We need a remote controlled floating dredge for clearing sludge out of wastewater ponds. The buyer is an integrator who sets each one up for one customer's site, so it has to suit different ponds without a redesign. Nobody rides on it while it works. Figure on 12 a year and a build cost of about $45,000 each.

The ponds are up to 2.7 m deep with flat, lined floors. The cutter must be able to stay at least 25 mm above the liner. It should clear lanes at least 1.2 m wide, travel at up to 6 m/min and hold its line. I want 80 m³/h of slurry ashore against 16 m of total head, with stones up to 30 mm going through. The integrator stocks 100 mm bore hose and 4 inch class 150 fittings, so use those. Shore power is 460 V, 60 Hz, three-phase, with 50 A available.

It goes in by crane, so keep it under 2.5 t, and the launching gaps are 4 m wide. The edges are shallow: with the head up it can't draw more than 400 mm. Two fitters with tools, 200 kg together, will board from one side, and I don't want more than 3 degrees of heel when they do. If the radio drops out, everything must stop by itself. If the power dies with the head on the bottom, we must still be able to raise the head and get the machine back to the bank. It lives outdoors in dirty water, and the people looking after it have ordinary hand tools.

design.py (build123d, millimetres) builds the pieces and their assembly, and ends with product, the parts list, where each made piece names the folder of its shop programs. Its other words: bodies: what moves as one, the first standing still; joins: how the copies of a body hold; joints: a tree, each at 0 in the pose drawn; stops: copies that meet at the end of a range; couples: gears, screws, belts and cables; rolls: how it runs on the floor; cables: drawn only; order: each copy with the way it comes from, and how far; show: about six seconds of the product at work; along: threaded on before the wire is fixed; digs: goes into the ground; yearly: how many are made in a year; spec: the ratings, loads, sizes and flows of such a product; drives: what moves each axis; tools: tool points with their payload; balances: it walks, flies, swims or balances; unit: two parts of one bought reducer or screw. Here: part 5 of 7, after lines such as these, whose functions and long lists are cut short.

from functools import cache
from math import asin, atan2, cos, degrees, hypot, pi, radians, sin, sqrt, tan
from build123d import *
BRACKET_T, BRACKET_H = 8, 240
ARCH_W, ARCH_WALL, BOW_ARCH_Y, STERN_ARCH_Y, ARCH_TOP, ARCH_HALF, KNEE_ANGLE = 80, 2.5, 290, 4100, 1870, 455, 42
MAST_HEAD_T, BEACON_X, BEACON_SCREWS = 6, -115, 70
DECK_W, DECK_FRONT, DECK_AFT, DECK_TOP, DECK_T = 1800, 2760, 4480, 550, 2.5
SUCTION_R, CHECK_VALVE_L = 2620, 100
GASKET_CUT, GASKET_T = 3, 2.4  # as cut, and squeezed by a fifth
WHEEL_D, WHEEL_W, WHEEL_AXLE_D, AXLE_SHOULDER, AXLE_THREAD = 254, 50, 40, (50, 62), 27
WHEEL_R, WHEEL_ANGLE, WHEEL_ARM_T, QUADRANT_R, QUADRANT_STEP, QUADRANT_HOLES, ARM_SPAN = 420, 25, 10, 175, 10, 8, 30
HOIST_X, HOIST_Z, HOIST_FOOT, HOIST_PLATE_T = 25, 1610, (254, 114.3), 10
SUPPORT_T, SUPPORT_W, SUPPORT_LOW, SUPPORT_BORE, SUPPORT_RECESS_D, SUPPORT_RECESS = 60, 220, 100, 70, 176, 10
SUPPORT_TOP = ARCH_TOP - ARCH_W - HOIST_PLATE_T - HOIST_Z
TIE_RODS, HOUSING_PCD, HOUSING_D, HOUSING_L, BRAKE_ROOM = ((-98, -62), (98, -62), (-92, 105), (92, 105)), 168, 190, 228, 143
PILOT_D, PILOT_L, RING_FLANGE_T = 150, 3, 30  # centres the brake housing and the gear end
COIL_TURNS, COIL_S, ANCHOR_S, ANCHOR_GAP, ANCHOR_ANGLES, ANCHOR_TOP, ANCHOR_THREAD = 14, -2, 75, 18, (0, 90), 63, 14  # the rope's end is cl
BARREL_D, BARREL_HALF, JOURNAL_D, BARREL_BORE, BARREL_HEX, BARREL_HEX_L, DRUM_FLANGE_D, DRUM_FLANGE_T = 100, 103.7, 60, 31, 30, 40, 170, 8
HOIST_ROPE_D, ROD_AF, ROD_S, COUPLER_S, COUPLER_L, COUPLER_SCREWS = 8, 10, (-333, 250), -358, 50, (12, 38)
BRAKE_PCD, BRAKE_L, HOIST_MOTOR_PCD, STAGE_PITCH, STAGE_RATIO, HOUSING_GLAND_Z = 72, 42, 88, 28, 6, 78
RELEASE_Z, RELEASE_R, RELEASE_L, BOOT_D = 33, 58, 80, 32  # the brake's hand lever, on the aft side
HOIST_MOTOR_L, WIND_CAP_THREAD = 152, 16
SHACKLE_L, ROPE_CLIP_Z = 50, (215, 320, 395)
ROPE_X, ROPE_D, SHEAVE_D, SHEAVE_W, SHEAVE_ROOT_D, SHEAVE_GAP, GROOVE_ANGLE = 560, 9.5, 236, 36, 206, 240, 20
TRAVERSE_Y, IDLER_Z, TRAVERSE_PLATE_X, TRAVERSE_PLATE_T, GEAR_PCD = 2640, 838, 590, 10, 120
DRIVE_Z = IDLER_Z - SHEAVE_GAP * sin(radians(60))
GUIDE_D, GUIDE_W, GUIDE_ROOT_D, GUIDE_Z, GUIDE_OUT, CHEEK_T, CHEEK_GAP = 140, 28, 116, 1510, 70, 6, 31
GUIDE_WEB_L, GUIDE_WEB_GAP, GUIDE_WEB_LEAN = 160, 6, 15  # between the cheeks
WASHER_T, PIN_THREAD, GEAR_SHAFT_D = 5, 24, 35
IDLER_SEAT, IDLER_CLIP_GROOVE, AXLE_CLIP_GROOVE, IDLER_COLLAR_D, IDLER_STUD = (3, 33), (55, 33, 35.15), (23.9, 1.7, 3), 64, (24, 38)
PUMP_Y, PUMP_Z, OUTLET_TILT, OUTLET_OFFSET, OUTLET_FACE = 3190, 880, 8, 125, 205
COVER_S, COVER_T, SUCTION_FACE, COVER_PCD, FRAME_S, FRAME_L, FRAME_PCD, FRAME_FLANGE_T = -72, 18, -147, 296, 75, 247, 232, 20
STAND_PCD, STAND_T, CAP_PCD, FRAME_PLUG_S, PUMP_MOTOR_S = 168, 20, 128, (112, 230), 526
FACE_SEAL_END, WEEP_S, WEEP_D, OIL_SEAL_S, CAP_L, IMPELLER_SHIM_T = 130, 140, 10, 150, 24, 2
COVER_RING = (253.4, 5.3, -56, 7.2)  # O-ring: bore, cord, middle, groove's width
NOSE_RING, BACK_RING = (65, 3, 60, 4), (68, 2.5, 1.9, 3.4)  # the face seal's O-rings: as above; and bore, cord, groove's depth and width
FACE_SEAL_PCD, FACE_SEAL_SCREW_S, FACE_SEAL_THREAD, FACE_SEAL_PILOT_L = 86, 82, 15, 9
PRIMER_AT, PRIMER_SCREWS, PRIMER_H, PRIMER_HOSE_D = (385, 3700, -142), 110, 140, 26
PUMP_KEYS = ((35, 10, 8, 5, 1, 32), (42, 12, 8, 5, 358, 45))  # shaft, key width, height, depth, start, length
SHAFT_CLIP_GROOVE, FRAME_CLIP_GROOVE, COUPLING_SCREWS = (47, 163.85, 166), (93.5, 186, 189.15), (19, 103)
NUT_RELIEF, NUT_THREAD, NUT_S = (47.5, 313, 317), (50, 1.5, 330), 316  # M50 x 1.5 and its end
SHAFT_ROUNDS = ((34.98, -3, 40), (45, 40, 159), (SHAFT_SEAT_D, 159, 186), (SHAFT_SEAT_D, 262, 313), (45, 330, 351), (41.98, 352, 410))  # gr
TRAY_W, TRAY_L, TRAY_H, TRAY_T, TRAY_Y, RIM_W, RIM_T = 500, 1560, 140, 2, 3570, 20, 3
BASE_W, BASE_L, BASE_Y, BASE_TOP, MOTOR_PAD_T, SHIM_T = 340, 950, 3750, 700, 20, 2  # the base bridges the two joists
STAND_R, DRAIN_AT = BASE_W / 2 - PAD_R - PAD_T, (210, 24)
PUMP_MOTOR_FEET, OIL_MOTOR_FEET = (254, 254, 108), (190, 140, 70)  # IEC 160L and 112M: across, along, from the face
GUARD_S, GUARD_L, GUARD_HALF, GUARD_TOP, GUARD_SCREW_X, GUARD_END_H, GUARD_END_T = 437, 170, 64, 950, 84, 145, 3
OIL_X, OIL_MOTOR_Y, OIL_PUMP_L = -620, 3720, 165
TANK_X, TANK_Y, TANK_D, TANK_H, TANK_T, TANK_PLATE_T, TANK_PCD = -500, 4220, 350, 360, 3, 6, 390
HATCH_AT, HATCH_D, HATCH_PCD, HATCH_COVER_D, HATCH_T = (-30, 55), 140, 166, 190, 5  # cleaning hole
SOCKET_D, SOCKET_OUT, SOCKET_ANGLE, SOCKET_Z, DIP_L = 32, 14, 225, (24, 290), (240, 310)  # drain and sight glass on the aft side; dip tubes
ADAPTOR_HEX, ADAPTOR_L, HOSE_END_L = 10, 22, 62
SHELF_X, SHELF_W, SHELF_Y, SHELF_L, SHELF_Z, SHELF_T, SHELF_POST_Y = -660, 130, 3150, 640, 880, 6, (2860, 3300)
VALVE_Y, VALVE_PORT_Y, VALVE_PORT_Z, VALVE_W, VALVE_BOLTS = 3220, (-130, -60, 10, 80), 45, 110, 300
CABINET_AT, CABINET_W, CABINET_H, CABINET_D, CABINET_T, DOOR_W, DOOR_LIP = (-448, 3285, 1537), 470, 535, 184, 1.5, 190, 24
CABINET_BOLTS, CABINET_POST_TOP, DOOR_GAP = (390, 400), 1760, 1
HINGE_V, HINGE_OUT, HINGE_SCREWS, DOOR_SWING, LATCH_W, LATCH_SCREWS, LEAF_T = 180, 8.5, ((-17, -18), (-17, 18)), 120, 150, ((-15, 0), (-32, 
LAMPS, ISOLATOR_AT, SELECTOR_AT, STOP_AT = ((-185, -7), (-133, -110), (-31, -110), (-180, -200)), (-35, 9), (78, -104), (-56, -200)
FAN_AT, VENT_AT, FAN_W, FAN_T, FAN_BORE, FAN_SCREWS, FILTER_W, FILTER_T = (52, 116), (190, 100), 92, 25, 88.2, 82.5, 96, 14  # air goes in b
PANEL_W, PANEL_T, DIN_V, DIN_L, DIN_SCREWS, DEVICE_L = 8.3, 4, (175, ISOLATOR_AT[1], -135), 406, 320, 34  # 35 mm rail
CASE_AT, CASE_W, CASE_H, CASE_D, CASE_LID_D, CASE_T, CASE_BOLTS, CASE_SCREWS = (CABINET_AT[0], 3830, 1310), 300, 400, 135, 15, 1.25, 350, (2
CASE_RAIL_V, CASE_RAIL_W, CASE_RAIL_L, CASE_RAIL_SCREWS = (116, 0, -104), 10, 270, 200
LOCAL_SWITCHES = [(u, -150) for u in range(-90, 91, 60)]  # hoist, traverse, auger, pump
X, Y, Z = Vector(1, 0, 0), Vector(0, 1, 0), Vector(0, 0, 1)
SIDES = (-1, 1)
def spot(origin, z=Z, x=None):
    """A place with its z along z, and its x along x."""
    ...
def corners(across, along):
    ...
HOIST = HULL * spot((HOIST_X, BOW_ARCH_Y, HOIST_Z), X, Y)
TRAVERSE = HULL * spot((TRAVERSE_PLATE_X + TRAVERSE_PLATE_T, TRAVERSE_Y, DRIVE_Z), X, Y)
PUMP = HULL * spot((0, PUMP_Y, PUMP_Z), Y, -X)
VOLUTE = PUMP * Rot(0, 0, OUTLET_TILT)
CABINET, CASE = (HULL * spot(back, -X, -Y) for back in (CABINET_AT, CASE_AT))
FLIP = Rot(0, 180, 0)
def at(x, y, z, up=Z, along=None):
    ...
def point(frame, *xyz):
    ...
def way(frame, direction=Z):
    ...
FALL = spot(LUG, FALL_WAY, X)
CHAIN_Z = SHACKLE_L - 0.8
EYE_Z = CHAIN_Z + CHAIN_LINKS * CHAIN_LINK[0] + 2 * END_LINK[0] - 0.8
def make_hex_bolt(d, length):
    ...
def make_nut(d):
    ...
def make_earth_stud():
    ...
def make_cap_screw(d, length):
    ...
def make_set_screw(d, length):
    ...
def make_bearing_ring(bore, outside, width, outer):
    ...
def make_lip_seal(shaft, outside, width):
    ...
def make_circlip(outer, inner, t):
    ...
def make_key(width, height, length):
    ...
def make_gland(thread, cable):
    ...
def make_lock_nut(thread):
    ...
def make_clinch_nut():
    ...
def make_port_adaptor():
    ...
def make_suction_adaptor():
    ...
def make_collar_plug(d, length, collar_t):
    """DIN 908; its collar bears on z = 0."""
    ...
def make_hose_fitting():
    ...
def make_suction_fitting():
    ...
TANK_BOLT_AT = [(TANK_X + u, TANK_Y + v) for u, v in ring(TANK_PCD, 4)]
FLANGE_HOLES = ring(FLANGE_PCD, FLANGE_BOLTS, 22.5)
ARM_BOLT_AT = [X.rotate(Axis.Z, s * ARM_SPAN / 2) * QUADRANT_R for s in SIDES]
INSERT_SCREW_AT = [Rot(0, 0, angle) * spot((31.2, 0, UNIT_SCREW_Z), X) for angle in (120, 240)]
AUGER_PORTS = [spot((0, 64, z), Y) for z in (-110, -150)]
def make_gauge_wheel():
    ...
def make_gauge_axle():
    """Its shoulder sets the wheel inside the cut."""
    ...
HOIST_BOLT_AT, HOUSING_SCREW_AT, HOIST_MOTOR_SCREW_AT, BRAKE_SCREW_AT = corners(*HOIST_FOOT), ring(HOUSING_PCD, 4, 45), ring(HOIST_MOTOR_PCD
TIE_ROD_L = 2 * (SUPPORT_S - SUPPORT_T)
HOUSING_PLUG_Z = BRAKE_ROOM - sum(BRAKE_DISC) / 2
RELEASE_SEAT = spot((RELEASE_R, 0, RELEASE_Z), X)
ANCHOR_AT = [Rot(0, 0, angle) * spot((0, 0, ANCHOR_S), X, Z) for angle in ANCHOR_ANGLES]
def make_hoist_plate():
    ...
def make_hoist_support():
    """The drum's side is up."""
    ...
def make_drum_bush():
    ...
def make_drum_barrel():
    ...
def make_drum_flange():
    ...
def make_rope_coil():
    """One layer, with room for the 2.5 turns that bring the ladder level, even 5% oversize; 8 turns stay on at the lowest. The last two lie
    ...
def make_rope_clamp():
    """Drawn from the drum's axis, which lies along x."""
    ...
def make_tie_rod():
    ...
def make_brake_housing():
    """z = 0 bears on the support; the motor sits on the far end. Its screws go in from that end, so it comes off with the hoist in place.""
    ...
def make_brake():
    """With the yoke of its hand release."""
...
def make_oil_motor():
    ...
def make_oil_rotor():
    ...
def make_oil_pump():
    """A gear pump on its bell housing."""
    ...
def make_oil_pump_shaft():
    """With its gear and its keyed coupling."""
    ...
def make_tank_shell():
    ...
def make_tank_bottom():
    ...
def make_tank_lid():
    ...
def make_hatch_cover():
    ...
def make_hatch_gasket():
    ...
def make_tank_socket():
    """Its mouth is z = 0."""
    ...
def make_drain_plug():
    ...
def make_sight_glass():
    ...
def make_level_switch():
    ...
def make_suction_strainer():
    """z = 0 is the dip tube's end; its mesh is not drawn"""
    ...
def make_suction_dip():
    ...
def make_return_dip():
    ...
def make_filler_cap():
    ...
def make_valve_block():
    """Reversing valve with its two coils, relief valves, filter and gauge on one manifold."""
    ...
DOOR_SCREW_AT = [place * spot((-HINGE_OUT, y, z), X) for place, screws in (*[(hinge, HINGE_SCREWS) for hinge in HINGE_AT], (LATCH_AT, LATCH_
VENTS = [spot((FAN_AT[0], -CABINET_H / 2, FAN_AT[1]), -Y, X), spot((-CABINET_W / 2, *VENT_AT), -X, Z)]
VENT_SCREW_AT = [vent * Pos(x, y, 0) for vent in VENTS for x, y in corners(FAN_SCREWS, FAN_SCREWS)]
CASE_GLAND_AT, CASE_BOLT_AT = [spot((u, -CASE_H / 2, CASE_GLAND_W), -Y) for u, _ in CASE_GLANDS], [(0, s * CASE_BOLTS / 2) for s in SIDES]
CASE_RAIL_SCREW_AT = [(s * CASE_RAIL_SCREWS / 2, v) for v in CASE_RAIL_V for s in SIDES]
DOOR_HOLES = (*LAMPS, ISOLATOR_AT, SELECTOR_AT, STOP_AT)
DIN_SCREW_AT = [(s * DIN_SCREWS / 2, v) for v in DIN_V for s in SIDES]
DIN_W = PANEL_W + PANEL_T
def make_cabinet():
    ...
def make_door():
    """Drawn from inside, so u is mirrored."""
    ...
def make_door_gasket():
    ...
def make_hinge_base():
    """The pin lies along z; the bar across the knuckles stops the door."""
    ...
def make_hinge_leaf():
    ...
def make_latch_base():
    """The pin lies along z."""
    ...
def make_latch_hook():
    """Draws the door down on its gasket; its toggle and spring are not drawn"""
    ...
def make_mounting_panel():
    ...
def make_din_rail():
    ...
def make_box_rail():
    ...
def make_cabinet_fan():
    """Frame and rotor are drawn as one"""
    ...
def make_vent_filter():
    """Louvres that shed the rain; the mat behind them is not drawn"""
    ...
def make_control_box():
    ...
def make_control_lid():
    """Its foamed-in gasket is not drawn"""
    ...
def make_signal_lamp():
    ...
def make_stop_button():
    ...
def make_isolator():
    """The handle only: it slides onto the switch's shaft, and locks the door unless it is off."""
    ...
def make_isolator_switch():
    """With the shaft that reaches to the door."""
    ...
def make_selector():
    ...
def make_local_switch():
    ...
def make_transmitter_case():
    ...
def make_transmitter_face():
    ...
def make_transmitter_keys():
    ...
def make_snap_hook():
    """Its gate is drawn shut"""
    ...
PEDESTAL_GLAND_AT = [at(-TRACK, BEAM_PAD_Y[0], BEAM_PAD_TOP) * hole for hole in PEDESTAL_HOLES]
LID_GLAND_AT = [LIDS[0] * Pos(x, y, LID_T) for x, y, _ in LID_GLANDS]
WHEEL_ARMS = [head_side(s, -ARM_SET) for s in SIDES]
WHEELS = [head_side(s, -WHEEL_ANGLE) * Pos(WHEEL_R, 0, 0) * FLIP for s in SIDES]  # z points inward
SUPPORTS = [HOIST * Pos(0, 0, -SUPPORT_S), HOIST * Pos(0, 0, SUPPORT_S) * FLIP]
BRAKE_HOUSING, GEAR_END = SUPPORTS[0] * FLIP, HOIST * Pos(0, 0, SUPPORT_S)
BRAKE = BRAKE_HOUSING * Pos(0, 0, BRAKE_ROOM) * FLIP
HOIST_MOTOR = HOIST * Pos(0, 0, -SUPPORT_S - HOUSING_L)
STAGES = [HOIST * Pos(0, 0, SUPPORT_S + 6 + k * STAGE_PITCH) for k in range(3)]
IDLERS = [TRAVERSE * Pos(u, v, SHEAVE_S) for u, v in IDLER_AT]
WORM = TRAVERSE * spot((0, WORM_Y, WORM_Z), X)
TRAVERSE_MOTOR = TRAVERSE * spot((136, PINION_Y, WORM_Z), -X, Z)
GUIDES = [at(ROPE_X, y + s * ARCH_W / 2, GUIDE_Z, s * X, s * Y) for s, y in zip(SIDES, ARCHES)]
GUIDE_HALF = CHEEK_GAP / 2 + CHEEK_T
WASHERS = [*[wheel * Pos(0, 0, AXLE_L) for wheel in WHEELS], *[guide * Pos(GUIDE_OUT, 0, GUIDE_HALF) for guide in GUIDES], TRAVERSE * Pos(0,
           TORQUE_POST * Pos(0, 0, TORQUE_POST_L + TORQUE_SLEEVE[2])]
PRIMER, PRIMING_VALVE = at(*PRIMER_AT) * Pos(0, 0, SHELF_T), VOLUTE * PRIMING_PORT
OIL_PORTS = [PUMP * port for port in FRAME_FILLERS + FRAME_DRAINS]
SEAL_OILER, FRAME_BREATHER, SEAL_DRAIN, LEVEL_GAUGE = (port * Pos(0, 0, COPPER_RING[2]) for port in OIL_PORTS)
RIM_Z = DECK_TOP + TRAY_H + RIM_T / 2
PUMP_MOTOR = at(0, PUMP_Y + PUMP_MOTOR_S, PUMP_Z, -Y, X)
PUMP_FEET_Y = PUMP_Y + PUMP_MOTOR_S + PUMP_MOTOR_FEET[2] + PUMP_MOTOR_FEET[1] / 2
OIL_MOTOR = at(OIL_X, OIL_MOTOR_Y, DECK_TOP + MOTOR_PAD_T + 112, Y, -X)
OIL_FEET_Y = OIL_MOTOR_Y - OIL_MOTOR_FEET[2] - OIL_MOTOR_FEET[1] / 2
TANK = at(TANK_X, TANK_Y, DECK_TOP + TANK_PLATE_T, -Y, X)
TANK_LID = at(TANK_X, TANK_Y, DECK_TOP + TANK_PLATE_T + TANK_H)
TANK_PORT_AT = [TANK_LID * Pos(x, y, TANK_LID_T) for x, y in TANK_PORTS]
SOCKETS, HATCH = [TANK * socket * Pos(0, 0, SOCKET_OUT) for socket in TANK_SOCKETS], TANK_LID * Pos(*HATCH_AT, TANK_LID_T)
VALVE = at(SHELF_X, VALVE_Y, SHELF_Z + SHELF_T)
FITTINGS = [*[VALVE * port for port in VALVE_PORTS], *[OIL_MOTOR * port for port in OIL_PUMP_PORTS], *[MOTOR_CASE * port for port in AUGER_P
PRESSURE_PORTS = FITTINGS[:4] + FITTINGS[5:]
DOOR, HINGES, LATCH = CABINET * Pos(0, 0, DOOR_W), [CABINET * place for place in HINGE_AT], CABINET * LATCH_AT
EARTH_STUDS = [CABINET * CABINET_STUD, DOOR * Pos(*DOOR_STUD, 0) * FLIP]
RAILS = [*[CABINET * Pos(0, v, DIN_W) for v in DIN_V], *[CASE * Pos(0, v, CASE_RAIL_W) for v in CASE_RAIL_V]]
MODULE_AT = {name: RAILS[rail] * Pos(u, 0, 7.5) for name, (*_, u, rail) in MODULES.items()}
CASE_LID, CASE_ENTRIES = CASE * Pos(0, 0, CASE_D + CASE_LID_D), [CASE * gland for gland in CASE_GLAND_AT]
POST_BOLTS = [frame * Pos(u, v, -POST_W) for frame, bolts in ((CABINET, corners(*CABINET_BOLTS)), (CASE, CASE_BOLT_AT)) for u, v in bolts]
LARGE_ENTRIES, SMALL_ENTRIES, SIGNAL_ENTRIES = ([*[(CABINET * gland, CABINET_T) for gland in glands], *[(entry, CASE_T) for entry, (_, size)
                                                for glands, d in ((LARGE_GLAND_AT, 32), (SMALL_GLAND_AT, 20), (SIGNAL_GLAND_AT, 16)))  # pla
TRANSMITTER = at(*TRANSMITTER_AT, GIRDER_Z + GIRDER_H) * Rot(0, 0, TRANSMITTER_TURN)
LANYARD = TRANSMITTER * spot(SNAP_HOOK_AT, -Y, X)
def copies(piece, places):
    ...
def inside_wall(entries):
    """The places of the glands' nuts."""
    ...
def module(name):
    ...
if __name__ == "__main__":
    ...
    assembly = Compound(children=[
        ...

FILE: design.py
        *copies(make_hex_bolt(12, 20), [arm * Pos(bolt.X, bolt.Y, WHEEL_ARM_T) for arm in WHEEL_ARMS for bolt in ARM_BOLT_AT]),  # Arm bolt
        *copies(make_gauge_axle(), WHEELS),  # Gauge axle
        *copies(make_gauge_wheel(), [wheel * Pos(0, 0, AXLE_SHOULDER[1] + 0.5) for wheel in WHEELS]),  # Gauge wheel
        *copies(make_hex_bolt(16, 35), [wheel * Pos(0, 0, -WHEEL_ARM_T) * FLIP for wheel in WHEELS]),  # Axle bolt

        at(HOIST_X, BOW_ARCH_Y, HOIST_Z + SUPPORT_TOP) * make_hoist_plate(),  # Hoist plate-1
        *copies(make_hex_bolt(10, 30), [at(HOIST_X + x, BOW_ARCH_Y + y, ARCH_TOP - ARCH_W) for x, y in HOIST_BOLT_AT]),  # Hoist bolt
        *copies(make_hoist_support(), SUPPORTS),  # Hoist support
        *copies(make_drum_bush(), [support * Pos(0, 0, SUPPORT_T - SUPPORT_RECESS) * FLIP for support in SUPPORTS]),  # Drum bush
        *copies(make_cap_screw(8, 160), [BRAKE_HOUSING * Pos(x, y, BRAKE_ROOM) for x, y in HOUSING_SCREW_AT]),  # Housing screw
        *copies(make_cap_screw(8, 50), [GEAR_END * Pos(x, y, RING_FLANGE_T) for x, y in HOUSING_SCREW_AT]),  # Gear end screw
        *copies(make_tie_rod(), [HOIST * Pos(x, y, -TIE_ROD_L / 2) for x, y in TIE_RODS]),  # Tie rod
        *copies(make_cap_screw(8, 80), [support * Pos(x, y, 0) * FLIP for support in SUPPORTS for x, y in TIE_RODS]),  # Tie screw
        HOIST * make_drum_barrel(),  # Drum barrel-1
        *copies(make_drum_flange(), [HOIST * spot((0, 0, s * (BARREL_HALF - DRUM_FLANGE_T - 0.7)), s * Z) for s in SIDES]),  # Drum flange
        HOIST * make_rope_coil(),  # Hoist rope-1
        *copies(make_rope_clamp(), [HOIST * anchor for anchor in ANCHOR_AT]),  # Rope clamp
        *copies(make_hex_bolt(8, 25), [HOIST * anchor * Pos(0, 0, ANCHOR_TOP) for anchor in ANCHOR_AT]),  # Rope clamp bolt
        BRAKE_HOUSING * make_brake_housing(),  # Brake housing-1
        BRAKE_HOUSING * spot((HOUSING_D / 2, 0, HOUSING_PLUG_Z), X) * make_set_screw(16, 16),  # Screw plug-1
        BRAKE * RELEASE_SEAT * make_release_lever(),  # Release lever-1
        BRAKE * spot((HOUSING_D / 2, 0, RELEASE_Z), X) * make_lever_boot(),  # Lever boot-1
        BRAKE * make_brake(),  # Hoist brake-1
        BRAKE * make_brake_disc(),  # Brake disc-1
        *copies(make_cap_screw(4, 50), [BRAKE * Pos(x, y, BRAKE_L) for x, y in BRAKE_SCREW_AT]),  # Brake screw
        HOIST_MOTOR * make_hoist_motor(),  # Hoist motor-1
        HOIST_MOTOR * make_hoist_motor_cap(),  # Brush cover-1
        HOIST_MOTOR * Pos(0, 0, -HOIST_MOTOR_L) * FLIP * make_collar_plug(20, 14, 4),  # Winding cap-1
        HOIST_MOTOR * make_hoist_armature(),  # Hoist armature-1
        *copies(make_cap_screw(5, 18), [HOIST_MOTOR * Pos(x, y, -8) * FLIP for x, y in HOIST_MOTOR_SCREW_AT]),  # Hoist motor screw
        HOIST * Pos(0, 0, COUPLER_S) * make_rod_coupler(),  # Rod coupler-1
        *copies(make_set_screw(5, 8), [HOIST * spot((0, ROD_AF / 2 + 8, COUPLER_S + z), Y) for z in COUPLER_SCREWS]),  # Coupler screw
        HOIST * Pos(0, 0, ROD_S[0]) * make_drive_rod(),  # Drive rod-1
        GEAR_END * make_ring_gear(),  # Ring gear housing-1
        STAGES[0] * make_output_carrier(),  # Output carrier-1
        STAGES[1] * make_planet_carrier(),  # Second carrier-1
        STAGES[2] * make_planet_carrier(),  # First carrier-1
        STAGES[2] * Pos(0, 0, 4.3) * make_sun_pinion(),  # Sun pinion-1
        FALL * make_shackle(),  # Shackle-1
        FALL * spot((19.5, 0, 0), X) * make_shackle_pin(),  # Shackle pin-1
        FALL * Pos(0, 0, CHAIN_Z) * make_hoist_chain(),  # Hoist chain-1
        FALL * Pos(0, 0, EYE_Z) * Rot(0, 0, 90) * make_rope_eye(),  # Rope eye-1
        *copies(make_rope_clip(), [FALL * Pos(0, 0, EYE_Z + z) * Rot(0, 0, 90) for z in ROPE_CLIP_Z]),  # Rope clip

        TRAVERSE * Pos(0, 0, -TRAVERSE_PLATE_T) * make_traverse_plate(),  # Traverse plate-1
        at(TRAVERSE_PLATE_X, TRAVERSE_Y - SHEAVE_GAP, DRIVE_Z, -Y, X) * make_traverse_gusset(),  # Traverse gusset-1
        TRAVERSE * make_gear_case(),  # Gear case-1
        TRAVERSE * make_worm_wheel(),  # Worm wheel-1
        WORM * make_worm_shaft(),  # Worm shaft-1
        TRAVERSE_MOTOR * make_traverse_motor(),  # Traverse motor-1
        TRAVERSE_MOTOR * make_traverse_rotor(),  # Traverse rotor-1
        *copies(make_hex_bolt(10, 25), [TRAVERSE * Pos(x, y, -TRAVERSE_PLATE_T) * FLIP for x, y in GEAR_BOLT_AT]),  # Gear bolt
        TRAVERSE * Pos(0, 0, SHEAVE_S) * make_drive_sheave(),  # Drive sheave-1
        *copies(make_idler_sheave(), IDLERS),  # Idler sheave
        *copies(make_bearing_ring(25, 52, 15, False), [idler * Pos(0, 0, IDLER_SEAT[0] + z) for idler in IDLERS for z in (0, 15)]),  # Inner ring 6205
        *copies(make_bearing_ring(25, 52, 15, True), [idler * Pos(0, 0, IDLER_SEAT[0] + z) for idler in IDLERS for z in (0, 15)]),  # Outer ring 6205
        *copies(make_circlip(IDLER_CLIP_GROOVE[0], 47.4, 2), [idler * Pos(0, 0, IDLER_SEAT[1]) for idler in IDLERS]),  # Idler circlip
        *copies(make_idler_axle(), IDLERS),  # Idler axle
        *copies(make_circlip(30, AXLE_CLIP_GROOVE[0], 1.2), [idler * Pos(0, 0, IDLER_SEAT[0] - 1.2) for idler in IDLERS]),  # Axle circlip
        *copies(make_nut(IDLER_STUD[0]), [idler * Pos(0, 0, -SHEAVE_S) for idler in IDLERS]),  # Idler nut
        *copies(make_guide_cheek(), [guide * Pos(0, 0, z) for guide in GUIDES for z in (-GUIDE_HALF, CHEEK_GAP / 2)]),  # Guide cheek

        *copies(make_guide_web(), [guide * Pos(GUIDE_OUT, 0, 0) * Rot(0, 0, GUIDE_WEB_LEAN) * spot((-CHEEK_T / 2, 0, 0), X, Y) for guide in GUIDES]),  # Guide web
        *copies(make_guide_sheave(), [guide * Pos(GUIDE_OUT, 0, -GUIDE_W / 2) for guide in GUIDES]),  # Guide sheave
        *copies(make_guide_bush(), [guide * Pos(GUIDE_OUT, 0, (1 - CHEEK_GAP) / 2) for guide in GUIDES]),  # Guide bush
        *copies(make_guide_pin(), [guide * Pos(GUIDE_OUT, 0, -GUIDE_HALF) for guide in GUIDES]),  # Guide pin
        *copies(make_end_washer(), WASHERS),  # End washer
        *copies(make_hex_bolt(12, 25), [washer * Pos(0, 0, WASHER_T) for washer in WASHERS]),  # End bolt

        at(0, TRAY_Y, DECK_TOP) * make_pump_tray(),  # Pump tray-1
        *copies(make_side_rim(), [at(s * (TRAY_W - RIM_W) / 2, TRAY_Y - SIDE_RIM_L / 2, RIM_Z, Y, X) for s in SIDES]),  # Side rim
        *copies(make_end_rim(), [at(-END_RIM_L / 2, TRAY_Y + s * (TRAY_L - RIM_W) / 2, RIM_Z, X, Y) for s in SIDES]),  # End rim
        at(0, BASE_Y, BASE_TOP, -Z, -X) * make_pump_base(),  # Pump base-1
        PUMP * Pos(0, 0, FRAME_END) * make_pump_stand(),  # Pump stand-1
        *copies(make_pump_motor_pad(), [at(s * PUMP_MOTOR_FEET[0] / 2, PUMP_FEET_Y, BASE_TOP) for s in SIDES]),  # Pump motor pad
        *copies(make_stand_gusset(), [at(x, PUMP_Y + FRAME_END + STAND_T, BASE_TOP, X, Y) for x in (-STAND_R, STAND_R - BRACKET_T)]),  # Stand gusset
        at(0, PUMP_Y + GUARD_S + GUARD_L / 2 - GUARD_END_T, BASE_TOP, -Y, X) * make_guard_end(),  # Guard end-1
        *copies(make_motor_shim(), [at(x, PUMP_FEET_Y + y, BASE_TOP + MOTOR_PAD_T - SHIM_T, Z, X * x) for x, y in corners(*PUMP_MOTOR_FEET[:2])]),  # Motor shim
        VOLUTE * make_volute(),  # Volute-1
        VOLUTE * make_suction_cover(),  # Suction cover-1
        VOLUTE * Pos(0, 0, COVER_RING[2]) * make_cover_ring(),  # Cover ring-1
        *copies(make_hex_bolt(12, 35), [VOLUTE * Pos(x, y, COVER_S - COVER_T) * FLIP for x, y in COVER_BOLT_AT]),  # Cover bolt
        PUMP * make_impeller(),  # Impeller-1
        PUMP * Pos(0, 0, SHAFT_ROUNDS[0][2] - IMPELLER_SHIM_T) * make_impeller_shim(),  # Impeller shim-1
        PUMP * make_pump_shaft(),  # Pump shaft-1
        *[PUMP * spot((d / 2 - depth, 0, s + length / 2), X, Z) * make_key(w, h, length) for d, w, h, depth, s, length in PUMP_KEYS[:1]],  # Impeller key
        *[PUMP * spot((d / 2 - depth, 0, s + length / 2), X, Z) * make_key(w, h, length) for d, w, h, depth, s, length in PUMP_KEYS[1:]],  # Coupling key
        PUMP * make_seal_housing(),  # Face seal housing-1
        PUMP * Pos(0, 0, 47) * make_seal_sleeve(),  # Face seal sleeve-1
        PUMP * Pos(0, 0, NOSE_RING[2]) * make_nose_ring(),  # Nose ring-1
        PUMP * Pos(0, 0, FACE_SEAL_END - BACK_RING[2] / 2) * make_back_ring(),  # Back ring-1
        *copies(make_cap_screw(6, 60), [PUMP * Pos(x, y, FACE_SEAL_SCREW_S) * FLIP for x, y in SEAL_SCREW_AT]),  # Seal screw
        PUMP * make_bearing_frame(),  # Bearing frame-1
        *copies(make_hex_bolt(12, 35), [PUMP * Pos(x, y, FRAME_S + FRAME_FLANGE_T) for x, y in FRAME_BOLT_AT]),  # Frame bolt
        *copies(make_copper_ring(), OIL_PORTS),  # Copper ring
        SEAL_DRAIN * make_collar_plug(16, 12, 3),  # Seal drain-1
        SEAL_OILER * make_seal_oiler(),  # Seal oiler-1
        FRAME_BREATHER * make_frame_breather(),  # Frame breather-1
        LEVEL_GAUGE * make_level_gauge(),  # Level gauge-1
        PUMP * Pos(0, 0, 166) * make_bearing_ring(50, 90, 20, False),  # Inner ring NU210-1
        PUMP * Pos(0, 0, 166) * make_bearing_ring(50, 90, 20, True),  # Outer ring NU210-1
        *copies(make_bearing_ring(50, 110, 27, False), [PUMP * Pos(0, 0, s) for s in (262, 289)]),  # Inner ring 7310
        *copies(make_bearing_ring(50, 110, 27, True), [PUMP * Pos(0, 0, s) for s in (262, 289)]),  # Outer ring 7310
        PUMP * Pos(0, 0, SHAFT_CLIP_GROOVE[2] - 2) * make_circlip(57, SHAFT_CLIP_GROOVE[0], 2),  # Shaft circlip-1
        PUMP * Pos(0, 0, NUT_S) * make_shaft_nut(),  # Shaft nut-1
        PUMP * Pos(0, 0, FRAME_CLIP_GROOVE[1]) * make_circlip(FRAME_CLIP_GROOVE[0], 82, 3),  # Frame circlip-1
        PUMP * Pos(0, 0, FRAME_END) * make_bearing_cap(),  # Bearing cap-1
        PUMP * Pos(0, 0, FRAME_END + CAP_L) * FLIP * make_lip_seal(45, 62, 8),  # Cap seal-1
        PUMP * Pos(0, 0, OIL_SEAL_S) * make_lip_seal(45, 62, 8),  # Frame seal-1
        *copies(make_cap_screw(8, 40), [PUMP * Pos(x, y, FRAME_END + CAP_L) for x, y in CAP_SCREW_AT]),  # Cap screw
        *copies(make_hex_bolt(12, 40), [PUMP * Pos(x, y, FRAME_END + STAND_T) for x, y in STAND_BOLT_AT]),  # Stand bolt
        PUMP * Pos(0, 0, 352) * make_jaw_coupling(),  # Jaw coupling-1
        *copies(make_set_screw(8, 16), [PUMP * Pos(0, 0, 352) * screw * Pos(0, 0, -1) for screw in COUPLING_SCREW_AT]),  # Coupling screw
        PUMP_MOTOR * make_pump_motor(),  # Pump motor-1
        PUMP_MOTOR * Rot(0, 0, 180) * make_pump_rotor(),  # Pump rotor-1
        *copies(make_hex_bolt(12, 35), [at(x, PUMP_FEET_Y + y, BASE_TOP + MOTOR_PAD_T + 20) for x, y in corners(*PUMP_MOTOR_FEET[:2])]),  # Pump motor bolt
        at(0, PUMP_Y + GUARD_S, GUARD_TOP, -Z, X) * make_coupling_guard(),  # Coupling guard-1
        *copies(make_cap_screw(5, 8), [at(s * GUARD_SCREW_X, PUMP_Y + GUARD_S, BASE_TOP + 2) for s in SIDES]),  # Guard screw
        at(*PRIMER_AT) * make_priming_shelf(),  # Priming shelf-1
        PRIMER * make_priming_pump(),  # Priming pump-1
        *copies(make_cap_screw(6, 12), [PRIMER * Pos(s * PRIMER_SCREWS / 2, 0, 6) for s in SIDES]),  # Priming screw
        PRIMING_VALVE * make_priming_valve(),  # Priming valve-1

        *copies(make_oil_motor_pad(), [at(OIL_X + s * OIL_MOTOR_FEET[0] / 2, OIL_FEET_Y, DECK_TOP) for s in SIDES]),  # Oil motor pad
        OIL_MOTOR * make_oil_motor(),  # Oil motor-1
        OIL_MOTOR * make_oil_rotor(),  # Oil rotor-1
        *copies(make_hex_bolt(10, 30), [at(OIL_X + x, OIL_FEET_Y + y, DECK_TOP + MOTOR_PAD_T + 14) for x, y in corners(*OIL_MOTOR_FEET[:2])]),  # Oil motor bolt
        OIL_MOTOR * make_oil_pump(),  # Oil pump-1
        OIL_MOTOR * make_oil_pump_shaft(),  # Oil pump gear-1
        *copies(make_hex_bolt(12, 30), [OIL_MOTOR * Pos(x, y, 15) for x, y in OIL_PUMP_BOLT_AT]),  # Oil pump bolt
        at(TANK_X, TANK_Y, DECK_TOP) * make_tank_bottom(),  # Tank bottom-1
        TANK * make_tank_shell(),  # Tank shell-1
        *copies(make_tank_socket(), SOCKETS),  # Tank socket
        SOCKETS[0] * make_drain_plug(),  # Drain plug-1
        SOCKETS[1] * make_sight_glass(),  # Sight glass-1
        TANK_LID * make_tank_lid(),  # Tank lid-1
        HATCH * Pos(0, 0, (GASKET_T - GASKET_CUT) / 2) * make_hatch_gasket(),  # Hatch gasket-1
        HATCH * Pos(0, 0, GASKET_T) * make_hatch_cover(),  # Hatch cover-1
        *copies(make_cap_screw(6, 16), [HATCH * Pos(x, y, GASKET_T + HATCH_T) for x, y in HATCH_SCREW_AT]),  # Hatch screw
        *copies(make_hex_bolt(10, 25), [at(x, y, DECK_TOP + TANK_PLATE_T) for x, y in TANK_BOLT_AT]),  # Tank bolt
        *copies(make_nut(10), [at(x, y, DECK_TOP - DECK_T, -Z) for x, y in TANK_BOLT_AT]),  # Tank nut
        TANK_PORT_AT[0] * make_suction_dip(),  # Suction dip-1
        TANK_PORT_AT[1] * make_return_dip(),  # Return dip-1
        TANK_PORT_AT[2] * make_filler_cap(),  # Filler cap-1
        TANK_PORT_AT[3] * make_level_switch(),  # Level switch-1
        TANK_PORT_AT[0] * Pos(0, 0, -DIP_L[0]) * make_suction_strainer(),  # Suction strainer-1
        VALVE * make_valve_block(),  # Valve block-1
        *copies(make_hex_bolt(10, 20), [VALVE * Pos(0, s * VALVE_BOLTS / 2, -SHELF_T) * FLIP for s in SIDES]),  # Valve bolt
        *copies(make_port_adaptor(), PRESSURE_PORTS),  # Port adaptor
        FITTINGS[4] * make_suction_adaptor(),  # Suction adaptor-1
        *copies(make_hose_fitting(), [*PRESSURE_PORTS, TANK_PORT_AT[1]]),  # Hose fitting
        *copies(make_suction_fitting(), [FITTINGS[4], TANK_PORT_AT[0]]),  # Suction fitting

        CABINET * make_cabinet(),  # Cabinet-1
        *copies(make_hex_bolt(8, 70), [bolt * FLIP for bolt in POST_BOLTS]),  # Cabinet bolt
        *copies(make_nut(8), [*[CABINET * Pos(u, v, w) for w in (CABINET_T, DIN_W) for u, v in corners(*CABINET_BOLTS)], *[CASE * Pos(u, v, CASE_T) for u, v in CASE_BOLT_AT]]),  # Cabinet nut
        CABINET * Pos(0, 0, PANEL_W) * make_mounting_panel(),  # Mounting panel-1
        *copies(make_din_rail(), RAILS[:3]),  # DIN rail
        *copies(make_box_rail(), RAILS[3:]),  # Box rail
        *copies(make_cap_screw(4, 6), [*[CABINET * Pos(u, v, DIN_W + 1) for u, v in DIN_SCREW_AT], *[CASE * Pos(u, v, CASE_RAIL_W + 1) for u, v in CASE_RAIL_SCREW_AT]]),  # Rail screw
        module("Main breaker"),  # Main breaker-1
        MODULE_AT["Isolator switch"] * make_isolator_switch(),  # Isolator switch-1
        module("Main contactor"),  # Main contactor-1
        module("Pump breaker"),  # Pump breaker-1
        module("Oil breaker"),  # Oil breaker-1
        module("Drive breaker"),  # Drive breaker-1
        module("Control breaker"),  # Control breaker-1
        module("Soft starter"),  # Soft starter-1
        module("Oil contactor"),  # Oil contactor-1
        module("Inverter"),  # Inverter-1
        module("Control supply"),  # Control supply-1
        module("Safety relay"),  # Safety relay-1
        module("Logic relay"),  # Logic relay-1
        module("Power terminals"),  # Power terminals-1
        module("Control terminals"),  # Control terminals-1
        module("Radio receiver"),  # Radio receiver-1
        module("Priming supply"),  # Priming supply-1
        module("Priming breaker"),  # Priming breaker-1
        module("Priming contactor"),  # Priming contactor-1
        module("Branch protector"),  # Branch protector-1
        module("Link terminals"),  # Link terminals-1
        CABINET * VENTS[0] * Pos(0, 0, -CABINET_T - FAN_T) * make_cabinet_fan(),  # Cabinet fan-1
        *copies(make_vent_filter(), [CABINET * vent for vent in VENTS]),  # Vent filter
        *copies(make_cap_screw(4, 45), [CABINET * screw * Pos(0, 0, FILTER_T) for screw in VENT_SCREW_AT[:4]]),  # Fan screw
        *copies(make_cap_screw(4, 20), [CABINET * screw * Pos(0, 0, FILTER_T) for screw in VENT_SCREW_AT[4:]]),  # Vent screw
        *copies(make_nut(4), [CABINET * screw * Pos(0, 0, -CABINET_T - FAN_T * (k < 4)) * FLIP for k, screw in enumerate(VENT_SCREW_AT)]),  # Vent nut
        CASE * make_control_box(),  # Control box-1
        CASE_LID * FLIP * make_control_lid(),  # Control lid-1
        *copies(make_cap_screw(6, 25), [CASE_LID * Pos(u, v, 0) for u, v in corners(*CASE_SCREWS)]),  # Box screw
        *copies(make_local_switch(), [CASE_LID * Pos(u, v, 0) for u, v in LOCAL_SWITCHES]),  # Local switch
        *copies(make_gland(32, 21), [entry for entry, _ in LARGE_ENTRIES]),  # Large gland
        *copies(make_lock_nut(32), inside_wall(LARGE_ENTRIES)),  # Large gland nut
        *copies(make_gland(20, 13.1), [*[entry for entry, _ in SMALL_ENTRIES], *PEDESTAL_GLAND_AT[1:], LID_GLAND_AT[0]]),  # Small gland
        *copies(make_lock_nut(20), inside_wall(SMALL_ENTRIES)),  # Small gland nut
        *copies(make_gland(16, 7.1), [*[entry for entry, _ in SIGNAL_ENTRIES], PEDESTAL_GLAND_AT[0], LID_GLAND_AT[1], BRAKE_HOUSING * spot((0, -HOUSING_D / 2, HOUSING_GLAND_Z), -Y)]),  # Signal gland
        *copies(make_lock_nut(16), inside_wall(SIGNAL_ENTRIES)),  # Signal gland nut
        *copies(make_clinch_nut(), [CABINET * screw * Pos(0, 0, -CABINET_T) * FLIP for screw in DOOR_SCREW_AT]),  # Clinch nut
        DOOR * FLIP * make_door(),  # Door-1
        DOOR * Pos(0, 0, -CABINET_T) * FLIP * make_door_gasket(),  # Door gasket-1
        *copies(make_hinge_base(), HINGES),  # Hinge base
        *copies(make_hinge_leaf(), HINGES),  # Hinge leaf
        LATCH * make_latch_base(),  # Latch base-1
        LATCH * make_latch_hook(),  # Latch hook-1
        *copies(make_cap_screw(6, 10), [CABINET * screw * Pos(0, 0, LEAF_T) for screw in DOOR_SCREW_AT]),  # Door screw
        *copies(make_signal_lamp(), [DOOR * Pos(u, v, 0) for u, v in LAMPS]),  # Signal lamp
        DOOR * Pos(*ISOLATOR_AT, 0) * make_isolator(),  # Isolator-1
        DOOR * Pos(*SELECTOR_AT, 0) * make_selector(),  # Selector-1
        DOOR * Pos(*STOP_AT, 0) * make_stop_button(),  # Stop button-1
        *copies(make_lock_nut(22), [*[DOOR * Pos(u, v, -CABINET_T) * FLIP for u, v in DOOR_HOLES], *[CASE_LID * Pos(u, v, -CASE_T) * FLIP for u, v in LOCAL_SWITCHES]]),  # Panel nut
        *copies(make_earth_stud(), EARTH_STUDS),  # Earth stud
        *copies(make_nut(6), [stud * Pos(0, 0, CABINET_T) for stud in EARTH_STUDS]),  # Earth nut

        TRANSMITTER * make_transmitter_case(),  # Transmitter case-1
        TRANSMITTER * Pos(0, 0, 37) * make_transmitter_keys(),  # Transmitter keys-1
        TRANSMITTER * Pos(0, 0, 38) * make_transmitter_face(),  # Transmitter face-1
        LANYARD * make_snap_hook(),  # Snap hook-1
    ])


# The product

YELLOW, BLACK, DECK_GREY, STEEL_GREY, CABINET_GREY = "#f2bd2e paint", "#1c1c1f paint", "#7d736c paint", "#8b8a86 paint", "#c9c5c2 paint"
HOSE_RED, S235, S355, STAINLESS = "#b96a50 rubber", "mild steel S235", "structural steel S355", "stainless steel 304"


def n(piece, first=1, last=None, step=1):
    """The names of a run of copies."""
    return [f"{piece}-{k}" for k in range(first, (last or first) + 1, step)]


def made(material, finish, *names):
    return {name: {"folder": name.lower().replace(" ", "_"), "material": material, "finish": finish} for name in names}


def standard(size, *names):
    return {name: {"bought": size} for name in names}


def stainless(size, *names):
    """Fasteners in A4, for the weather and the water."""
    return {name: {"bought": size, "material": "stainless steel 316", "finish": "stainless steel"} for name in names}


def unit(name, material, finish, grams, *threads):
    return {"bought": name, "material": material, "finish": finish, "grams": grams, **({"threads": [t for group in threads for t in group]} if threads else {})}


def thread(d, pitch, depth, places, male=False):
    """Threads that run in from each place, against its z."""
    return [{"male": male, "d": d, "pitch": pitch, "from": place.position, "to": point(place, 0, 0, -depth)} for place in places]


def nose(d, pitch, male=False):
    """The thread between an adaptor and a hose's swivel nut."""
    return thread(d, pitch, ADAPTOR_L - ADAPTOR_HEX - 2, [Pos(0, 0, ADAPTOR_L)], male)


def on(points, z, frame=Pos()):
    """Places for points on a face at z; under FLIP the face looks down."""
    return [Pos(x, y, z) * frame for x, y in points]


def joined(how, firsts, seconds):
    """Pairs; a single copy on either side goes with all of the other."""
    count = max(len(firsts), len(seconds))
    return [[firsts[k * len(firsts) // count], seconds[k * len(seconds) // count], how] for k in range(count)]


def put(names, direction=None, travel=300):
    return {"put": names, **({"from": direction, "travel": travel} if direction else {})}


def each(names, directions, travel=300):
    return [put([name], direction, travel) for name, direction in zip(names, directions)]


def led(names, *moves):
    return {"put": names, "path": list(moves)}


def group(name, steps, direction, travel=300):
    return [{"group": name, "steps": steps}, put(["@" + name], direction, travel)]


def hinge(name, body, moves, place, direction=Z, **more):
    return {"name": name, "type": "hinge", "on": body, "moves": moves, "at": place.position, "axis": way(place, direction), **more}


HOIST_MOTOR_NAME = "permanent-magnet DC motor 24 V 450 W S2, 3000 rpm, 1.43 N m, IP66, tail shaft with hexagon socket 6"
PLANETARY_NAME = "three-stage planetary reducer 216:1 for a drum winch, 1000 N m"
GEARMOTOR_NAME = "helical-worm gearbox 150:1 with three-phase motor 460 V 0.75 kW 1750 rpm, 400 N m"
BRAKE_NAME = "spring-applied brake 4 N m, 24 V 20 W, hexagon bore 10, with flange and hand release"
PUMP_MOTOR_NAME, OIL_MOTOR_NAME = "IEC foot motor 160L B3, 460 V 15 kW 1750 rpm, IP55", "IEC foot motor 112M B35, long core, 460 V 60 Hz 5.5 kW 1750 rpm, service factor 1.15, IP55"
ORBITAL_NAME, GEAR_PUMP_NAME = "orbital hydraulic motor 400 cc, SAE A, shaft 32, 140 bar, marine shaft seal", "hydraulic gear pump 16 cc with bell housing and coupling"
FACE_SEAL_NAME, TRANSMITTER_NAME = "double silicon carbide cartridge face seal, shaft 45", "radio remote transmitter, 13 keys, frequency hopping, 8 h battery"
SHACKLE_NAME = "dee shackle 10 mm, 1 t, galvanised"
UNIT_NAME = "self-aligning flange bearing unit UCF 210 for mud, triple-lip seals, grease nipple"
TORQUE_BUSH_NAME, HINGE_NAME, LATCH_NAME = "bonded rubber bush 25 x 55 x 55/60 with inner and outer steel sleeves", "enclosure hinge 60 mm, weld-on leaf, stop at 120 degrees", "enclosure draw latch with sprung toggle"
PLUG_THREAD, PORT_THREAD = thread(16, 1.5, 12, [Pos()], True), thread(22, 1.5, 12, [Pos()], True)
PANEL_THREAD = thread(22, 1.5, 14, [Pos()], True)
MODULE_UNITS = {"Main breaker": ("main circuit breaker 3-pole 50 A 460 V", 700), "Main contactor": ("main contactor 3-pole 50 A, coil 24 V DC", 900), "Pump breaker": ("motor breaker 3-pole 32 A", 380),
                "Oil breaker": ("motor breaker 3-pole 16 A", 380), "Drive breaker": ("circuit breaker 3-pole 10 A", 380), "Control breaker": ("circuit breaker 2-pole 2 A", 250),
                "Soft starter": ("soft starter 460 V 15 kW 32 A with self-resetting overload", 800), "Isolator switch": ("rail isolator 3-pole 63 A with terminal shrouds and door shaft", 450),
                "Oil contactor": ("contactor 18 A with self-resetting overload relay, coil 24 V DC", 550), "Inverter": ("frequency inverter 460 V 0.75 kW 2.2 A", 1000),
                "Control supply": ("rail power supply 460 V to 24 V DC 10 A", 800), "Safety relay": ("safety relay 24 V DC, two channels, monitored reset, three 10 A contacts", 200),
                "Logic relay": ("logic relay 24 V DC with three extension modules, 16 relay outputs 8 A, 24 inputs, one analogue input and output", 750),
                "Priming supply": ("rail power supply 460 V to 24 V DC 10 A, constant current in overload", 800), "Priming breaker": ("circuit breaker 1-pole 6 A, DC", 120),
                "Priming contactor": ("solid-state DC motor contactor 24 V 30 A", 200), "Branch protector": ("electronic fuse 24 V DC, eight current-limiting channels of 2 A", 150),
                "Link terminals": ("30 double-deck rail terminal blocks 2.5 mm2, 60 ways, with bridges", 480),
                "Power terminals": ("rail terminal blocks 10 mm2 with earth terminals", 450), "Control terminals": ("30 double-deck rail terminal blocks 2.5 mm2, 60 ways", 480),
                "Radio receiver": ("radio receiver 24 V DC, 12 relays, start and stop contacts, aerial socket", 450)}

PIECES = {
    **made(S235, YELLOW, "Pontoon shell", "Bulkhead", "Arch pad", "Beam pad", "Drum bracket", "Drum cradle", "Rack", "Rack bracket", "Conduit", "Bent conduit", "Conduit clamp", "Traverse gusset", "Pump stand", "Stand gusset", "Pipe flange", "Hose tail",
           "Lifting eye", "Towing eye", "Priming shelf"),
    **made(S235, "#8c4a44 paint", "Drum band"),
    **made(S235, BLACK, "Bow foot", "Stern foot", "Bow leg", "Stern leg", "Arch knee", "Arch beam", "Roof rail", "Mast socket", "Mast", "Mast head", "Pedestal", "Pedestal cap", "End box", "Lid tab", "Hoist lid",
           "Locker lid", "Girder half", "Deck rail", "Deck beam", "Deck joist", "Fore stringer", "Aft stringer", "Nut plate", "Limit bracket", "Cabinet post", "Post sleeve", "Shelf post", "Valve shelf", "Hanger", "Keeper", "Saddle arm", "Saddle tube", "Saddle disc",
           "Saddle rib", "Saddle shoe", "Control post", "Hoist plate", "Guide cheek", "Guide web", "Pump base", "Guard end", "Pump motor pad", "Oil motor pad", "Pedestal rib", "Sensor pad", "Lock lug", "Step knee", "Link pipe"),
    **made(S235, "#4a3b35 paint", "Ladder rail", "Cross tube", "Stop post", "Head arm", "Hoist lug", "Hose clip", "Suction pipe", "Pivot eye", "Shroud", "End plate", "Torque arm", "Torque post",
           "Torque eye", "Motor shield", "Shield foot", "Shield end", "Grate bar", "Grate cross bar"),
    **made(S355, "#4a3b35 paint", "Wheel arm"),  # the overhung wheel twists it
    **made(S235, DECK_GREY, "Deck plate", "Step", "Traverse plate"),
    **made(S235, STEEL_GREY, "Outlet pipe", "Pump tray", "Side rim", "End rim", "Coupling guard", "Auger tube", "Right flight", "Left flight", "Knife holder"),
    **made(S235, "#5c8fc0 paint", "Riser pipe", "Riser collar"), "Riser tail": {"folder": "hose_tail", "material": S235, "finish": "#5c8fc0 paint"},
    **made(S235, "#3d6470 paint", "Tank bottom", "Tank shell", "Tank lid", "Hatch cover"),
    **made(S235, "zinc steel", "Mounting panel"),
    **made(S355, STEEL_GREY, "Drive hub", "Idle hub"),
    **made(S355, BLACK, "Drum barrel", "Drum flange"),
    **made("steel DC01", CABINET_GREY, "Cabinet", "Door"),
    **made("steel C45", "#8b8a86 zinc steel", "Drive sheave", "Idler sheave", "Guide sheave"),
    **made("steel C45", "zinc steel", "Drive rod", "Rod coupler", "Bearing cap"),
    **made(STAINLESS, "stainless steel", "Pivot pin", "Gauge axle", "Tie rod", "Guide pin", "Pump shaft", "End washer"),
    **made("alloy steel 42CrMo4", "zinc steel", "Idler axle"),  # tempered bar: the rope bends it with 85 N/mm2
    **made("phosphor bronze", "bronze", "Pivot bush", "Drum bush"),
    **made("aluminium 6061-T6", BLACK, "Hoist support", "Brake housing"),
    **made("wear steel 450 HB", "steel", "Knife"),
    **made("acetal (POM)", "black plastic", "Gauge wheel"),
    **made("cast iron", YELLOW, "Bearing frame"),
    **made("rubber NBR", "black rubber", "Flange gasket", "Hatch gasket"),
    **made("foam", "black foam", "Door gasket", "Lid gasket"),
    # Screws in tapped holes and plain nuts are set with thread-locking compound; plugs, glands and screws through a wall with thread sealant
    **stainless("ISO4017 M16x50", "Lock bolt"), **stainless("ISO4017 M16x40", "Stern bolt"), **stainless("ISO4017 M16x35", "Bow bolt", "Flange bolt", "Axle bolt"),
    **stainless("ISO4017 M14x35", "Bearing bolt"), **stainless("ISO7089 M14", "Bearing washer"), **stainless("ISO4017 M12x40", "Stand bolt", "Knife bolt"), **stainless("ISO4017 M12x35", "Cover bolt", "Frame bolt", "Pump motor bolt"),
    **stainless("ISO4017 M12x30", "Auger motor bolt", "Oil pump bolt"), **stainless("ISO4017 M12x25", "End bolt"), **stainless("ISO4017 M12x20", "Arm bolt", "Shield bolt"),
    **stainless("ISO4017 M10x30", "Hoist bolt", "Oil motor bolt"), **stainless("ISO4017 M10x25", "Gear bolt", "Tank bolt"), **stainless("ISO4017 M10x20", "Keeper bolt", "Valve bolt", "Mast bolt"),
    **stainless("ISO4017 M8x70", "Cabinet bolt"), **stainless("ISO4017 M8x45", "Clip bolt"), **stainless("ISO4017 M8x25", "Rope clamp bolt"), **stainless("ISO4017 M8x16", "Cleat bolt"), **stainless("ISO4017 M6x25", "Band bolt"),
    **standard("ISO4032 M24", "Idler nut"), **stainless("ISO4032 M16", "Foot nut"), **stainless("ISO4032 M10", "Tank nut"), **stainless("ISO4032 M8", "Cabinet nut"), **stainless("ISO4032 M6", "Earth nut"),
    **stainless("ISO7040 M12", "Knife nut"), **stainless("ISO7040 M8", "Cleat nut"),
    **stainless("ISO4762 M8x160", "Housing screw"), **stainless("ISO4762 M8x80", "Tie screw"), **stainless("ISO4762 M8x50", "Gear end screw"), **stainless("ISO4762 M8x40", "Cap screw"),
    **stainless("ISO4762 M6x20", "Beacon screw"), **stainless("ISO4762 M6x16", "Lid screw", "Hatch screw"), **stainless("ISO4762 M6x12", "Supply screw", "Priming screw"), **stainless("ISO4762 M6x10", "Door screw"),
    **stainless("ISO4762 M5x20", "Limit screw"), **stainless("ISO4762 M5x18", "Hoist motor screw"), **stainless("ISO4762 M5x8", "Guard screw"), **stainless("ISO4026 M16x16", "Screw plug"),
    **stainless("ISO4026 M8x8", "Journal screw", "Insert screw"), **stainless("ISO4762 M6x60", "Seal screw"), **stainless("ISO4762 M6x25", "Box screw"),
    **stainless("ISO4762 M4x45", "Fan screw"), **stainless("ISO4762 M4x20", "Vent screw"), **stainless("ISO4032 M4", "Vent nut"),
    **{name: {"bought": f"ORING {bore}x{cord}", "material": "rubber NBR"} for name, (bore, cord, *_) in (("Cover ring", COVER_RING), ("Nose ring", NOSE_RING), ("Back ring", BACK_RING))},
    **standard("ISO4762 M4x6", "Rail screw"), **standard("ISO4762 M4x50", "Brake screw"), **standard("ISO4026 M8x16", "Coupling screw"), **standard("ISO4026 M5x8", "Coupler screw"),
    **standard("CLINCH M6", "Clinch nut"), **standard("STUD M6x12", "Earth stud"), **standard("BEARING 6205", "Inner ring 6205", "Outer ring 6205"),  # the bearings sealed on both sides

    "Foam fill": unit("two-part polyurethane resin, poured to a rigid closed-cell fill of 32 kg/m3", "resin", "#e8d9a0 plastic", 17900),
    "Fill plug": unit("rubber sealing plug 24", "rubber EPDM", "#f2bd2e rubber", 12),
    "Outrigger drum": unit("tight-head steel drum 200 l", "steel DC01", "#b9505a paint", 18000),
    "Tarpaulin": {**unit("polyethylene tarpaulin 1.5 x 2 m with eyelets", "fabric", "#4db4ee plastic", 600), "flexible": True},
    "Tarpaulin tie": {**unit("weatherproof nylon strap tie for tarpaulins", "PA6", "white plastic", 3), "flexible": True},
    "Mast nut": unit("hexagon weld nut DIN 929 M10, plain steel", S235, BLACK, 10, thread(10, 1.5, 8.4, [FLIP])),
    "Pad nut": unit("hexagon weld nut DIN 929 M16, plain steel", S235, YELLOW, 33, thread(16, 2, 14.8, [FLIP])),
    "Tank socket": unit("weld-on socket M22 x 1.5, plain steel", S235, "#3d6470 paint", 65, thread(22, 1.5, 20, [Pos()])),
    "Beacon": unit("LED beacon 24 V 6 W with radio aerial, IP67", "PC", "#4f8fe0 plastic", 600, thread(6, 1, 17, on([(s * BEACON_SCREWS / 2, 0) for s in SIDES], 0, FLIP))),
    "Cable bush": unit("push-in rubber bush for a 29.7 hole, bore 23", "rubber EPDM", "black rubber", 4),
    "Deck grommet": unit("push-in rubber bush for an 80 hole, bore 72", "rubber EPDM", "black rubber", 16),
    "Chafe sleeve": unit("rubber protective sleeve for a 21 mm cable, 3 mm wall, 140 long", "rubber EPDM", "black rubber", 38),
    "Cable cleat": unit("lined two-bolt saddle for a 27 mm cable or sleeve", STAINLESS, "stainless steel", 65),
    "Breather": unit("push-in breather cap 20", "rubber EPDM", "black rubber", 120),
    "Limit switch": unit("inductive proximity switch 24 V, flat, 15 mm, IP68", "PBT-GF30", "black plastic", 60),
    "Angle sensor": unit("inclinometer 24 V, 4 to 20 mA over 90 degrees, IP68", "PBT-GF30", "black plastic", 70),
    "Hoist supply": unit("drive power supply 460 V to 24 V DC 60 A, sealed, with a 250 W braking chopper", "aluminium 6063-T6", "aluminium", 3200),
    "Hoist controller": unit("four-quadrant DC motor controller 24 V, ramp, 50 A limit, enable input, low-current signal and brake relay", "aluminium 6063-T6", "black anodised aluminium", 600),
    "Clip half": unit("half of a twin hose clamp DIN 3015-3, 22 mm", "PP", "black plastic", 22),
    "Clip cover": unit("cover plate of a twin hose clamp DIN 3015-3", STAINLESS, "stainless steel", 50),
    "Check valve": unit("lugged swing check valve 4 inch class 150", "ductile iron", "#4a3b35 paint", 11000, thread(16, 2, 22, on(FLANGE_HOLES, 0, FLIP) + on(FLANGE_HOLES, CHECK_VALVE_L))),
    "Suction hose end": unit("cuffed end of a spiral suction hose, 100 mm bore, 3 m", "rubber NR", HOSE_RED, 280),
    "Discharge hose": unit("corrugated slurry hose with steel helix, 100 mm bore, 6 bar, least bend radius 250", "rubber NR", HOSE_RED, 14000),
    "Hose clamp": unit("bolt hose clamp 113 to 121, stainless", STAINLESS, "stainless steel", 170),
    "Hose float": unit("two-part hose float for 116 mm hose", "HDPE", "white plastic", 2200),
    "Auger motor": unit(ORBITAL_NAME, "cast iron", STEEL_GREY, 9500, thread(22, 1.5, 13, AUGER_PORTS)),
    "Auger motor shaft": unit(ORBITAL_NAME, "case-hardening steel 16MnCr5", "steel", 2600),
    "Bearing housing": unit(UNIT_NAME, "cast iron", STEEL_GREY, 1800),
    "Bearing insert": unit(UNIT_NAME, "stainless steel 420", "stainless steel", 700, thread(8, 1.25, 6.2, INSERT_SCREW_AT)),
    "Torque sleeve": unit(TORQUE_BUSH_NAME, S235, "zinc steel", 146),
    "Torque shell": unit(TORQUE_BUSH_NAME, S235, "zinc steel", 146),
    "Torque bush": unit(TORQUE_BUSH_NAME, "rubber NR", "black rubber", 78),
    "Frame seal": unit("rotary shaft seal 45 x 62 x 8, type AS", "rubber NBR", "black rubber", 18),
    "Cap seal": unit("rotary shaft seal 45 x 62 x 8, type A", "rubber NBR", "black rubber", 18),
    "Hoist rope": unit("galvanised wire rope 8 mm, 6 x 36, 7.5 m", "spring steel", "zinc steel", 1500),
    "Rope clamp": unit("two-groove drum clamp for 8 mm wire rope", "steel C45", "zinc steel", 37),
    "Rope eye": unit("wire rope end 8 mm with thimble", "spring steel", "zinc steel", 260),
    "Rope clip": unit("U-bolt wire rope clip EN 13411-5, 8 mm", S235, "zinc steel", 45),
    "Hoist chain": unit("link chain grade 80, 8 x 24, 15 links, with a welded end link 10 x 60 x 30 at each end, 1 t", "alloy steel 42CrMo4", "#5a4a42 zinc steel", 740),
    "Shackle": unit(SHACKLE_NAME, "steel C45", "zinc steel", 110, thread(12, 1.75, 11, [spot((-8.5, 0, 0), X)])),
    "Shackle pin": unit(SHACKLE_NAME, "steel C45", "zinc steel", 50, thread(12, 1.75, 11, [Pos(0, 0, -28)], True)),
    "Hoist brake": unit(BRAKE_NAME, S235, "zinc steel", 1150, thread(6, 1, 12, [RELEASE_SEAT])),
    "Release lever": unit("lever rod M6 with knob, 80 long", STAINLESS, "stainless steel", 45, thread(6, 1, 10, [Pos()], True)),
    "Lever boot": unit("push-in rubber boot for a 32 hole and an 8 rod", "rubber EPDM", "black rubber", 6),
    "Winding cap": unit("screw plug DIN908 M20x1.5, steel, hexagon socket 10", S235, "zinc steel", 42, thread(20, 1.5, 14, [Pos()], True)),
    "Brake disc": unit(BRAKE_NAME, S235, "blackened steel", 90),
    "Hoist motor": unit(HOIST_MOTOR_NAME, S235, "#8a8250 paint", 2100, thread(20, 1.5, WIND_CAP_THREAD, [Pos(0, 0, -HOIST_MOTOR_L) * FLIP])),
    "Brush cover": unit(HOIST_MOTOR_NAME, S235, BLACK, 80),
    "Hoist armature": unit(HOIST_MOTOR_NAME, "electrical steel M400-50A", "copper", 1400),
    "Ring gear housing": unit(PLANETARY_NAME, "ductile iron", BLACK, 8500),
    "Output carrier": unit(PLANETARY_NAME, "case-hardening steel 16MnCr5", "steel", 1600),
    "Second carrier": unit(PLANETARY_NAME, "case-hardening steel 16MnCr5", "steel", 1450),
    "First carrier": unit(PLANETARY_NAME, "case-hardening steel 16MnCr5", "steel", 1450),
    "Sun pinion": unit(PLANETARY_NAME, "case-hardening steel 16MnCr5", "steel", 110),
    "Gear case": unit(GEARMOTOR_NAME, "aluminium A380", STEEL_GREY, 6500, thread(10, 1.5, 15, on(GEAR_BOLT_AT, 0, FLIP))),
    "Worm wheel": unit(GEARMOTOR_NAME, "phosphor bronze", "bronze", 4500, thread(12, 1.75, 26, [Pos(0, 0, SHEAVE_S + 1) * FLIP])),
    "Worm shaft": unit(GEARMOTOR_NAME, "case-hardening steel 16MnCr5", "steel", 1100),
    "Traverse motor": unit(GEARMOTOR_NAME, "aluminium A380", STEEL_GREY, 7000),
    "Traverse rotor": unit(GEARMOTOR_NAME, "electrical steel M400-50A", "steel", 3500),
    "Idler circlip": unit("bore circlip DIN 472 52 x 2, groove 55 x 2.15", "spring steel", "blackened steel", 8.8),
    "Axle circlip": unit("shaft circlip DIN 471 25 x 1.2, groove 23.9 x 1.3", "spring steel", "blackened steel", 2),
    "Frame circlip": unit("bore circlip DIN 472 90 x 3, groove 93.5 x 3.15", "spring steel", "blackened steel", 37),
    "Shaft circlip": unit("shaft circlip DIN 471 50 x 2, groove 47 x 2.15", "spring steel", "blackened steel", 9.8),
    "Shaft nut": unit("self-locking bearing nut M50 x 1.5", "steel C45", "zinc steel", 160, thread(*NUT_THREAD[:2], 12, [FLIP])),
    "Impeller shim": unit("pack of shim rings DIN 988 35 x 45, 2 mm in all", STAINLESS, "stainless steel", 10),
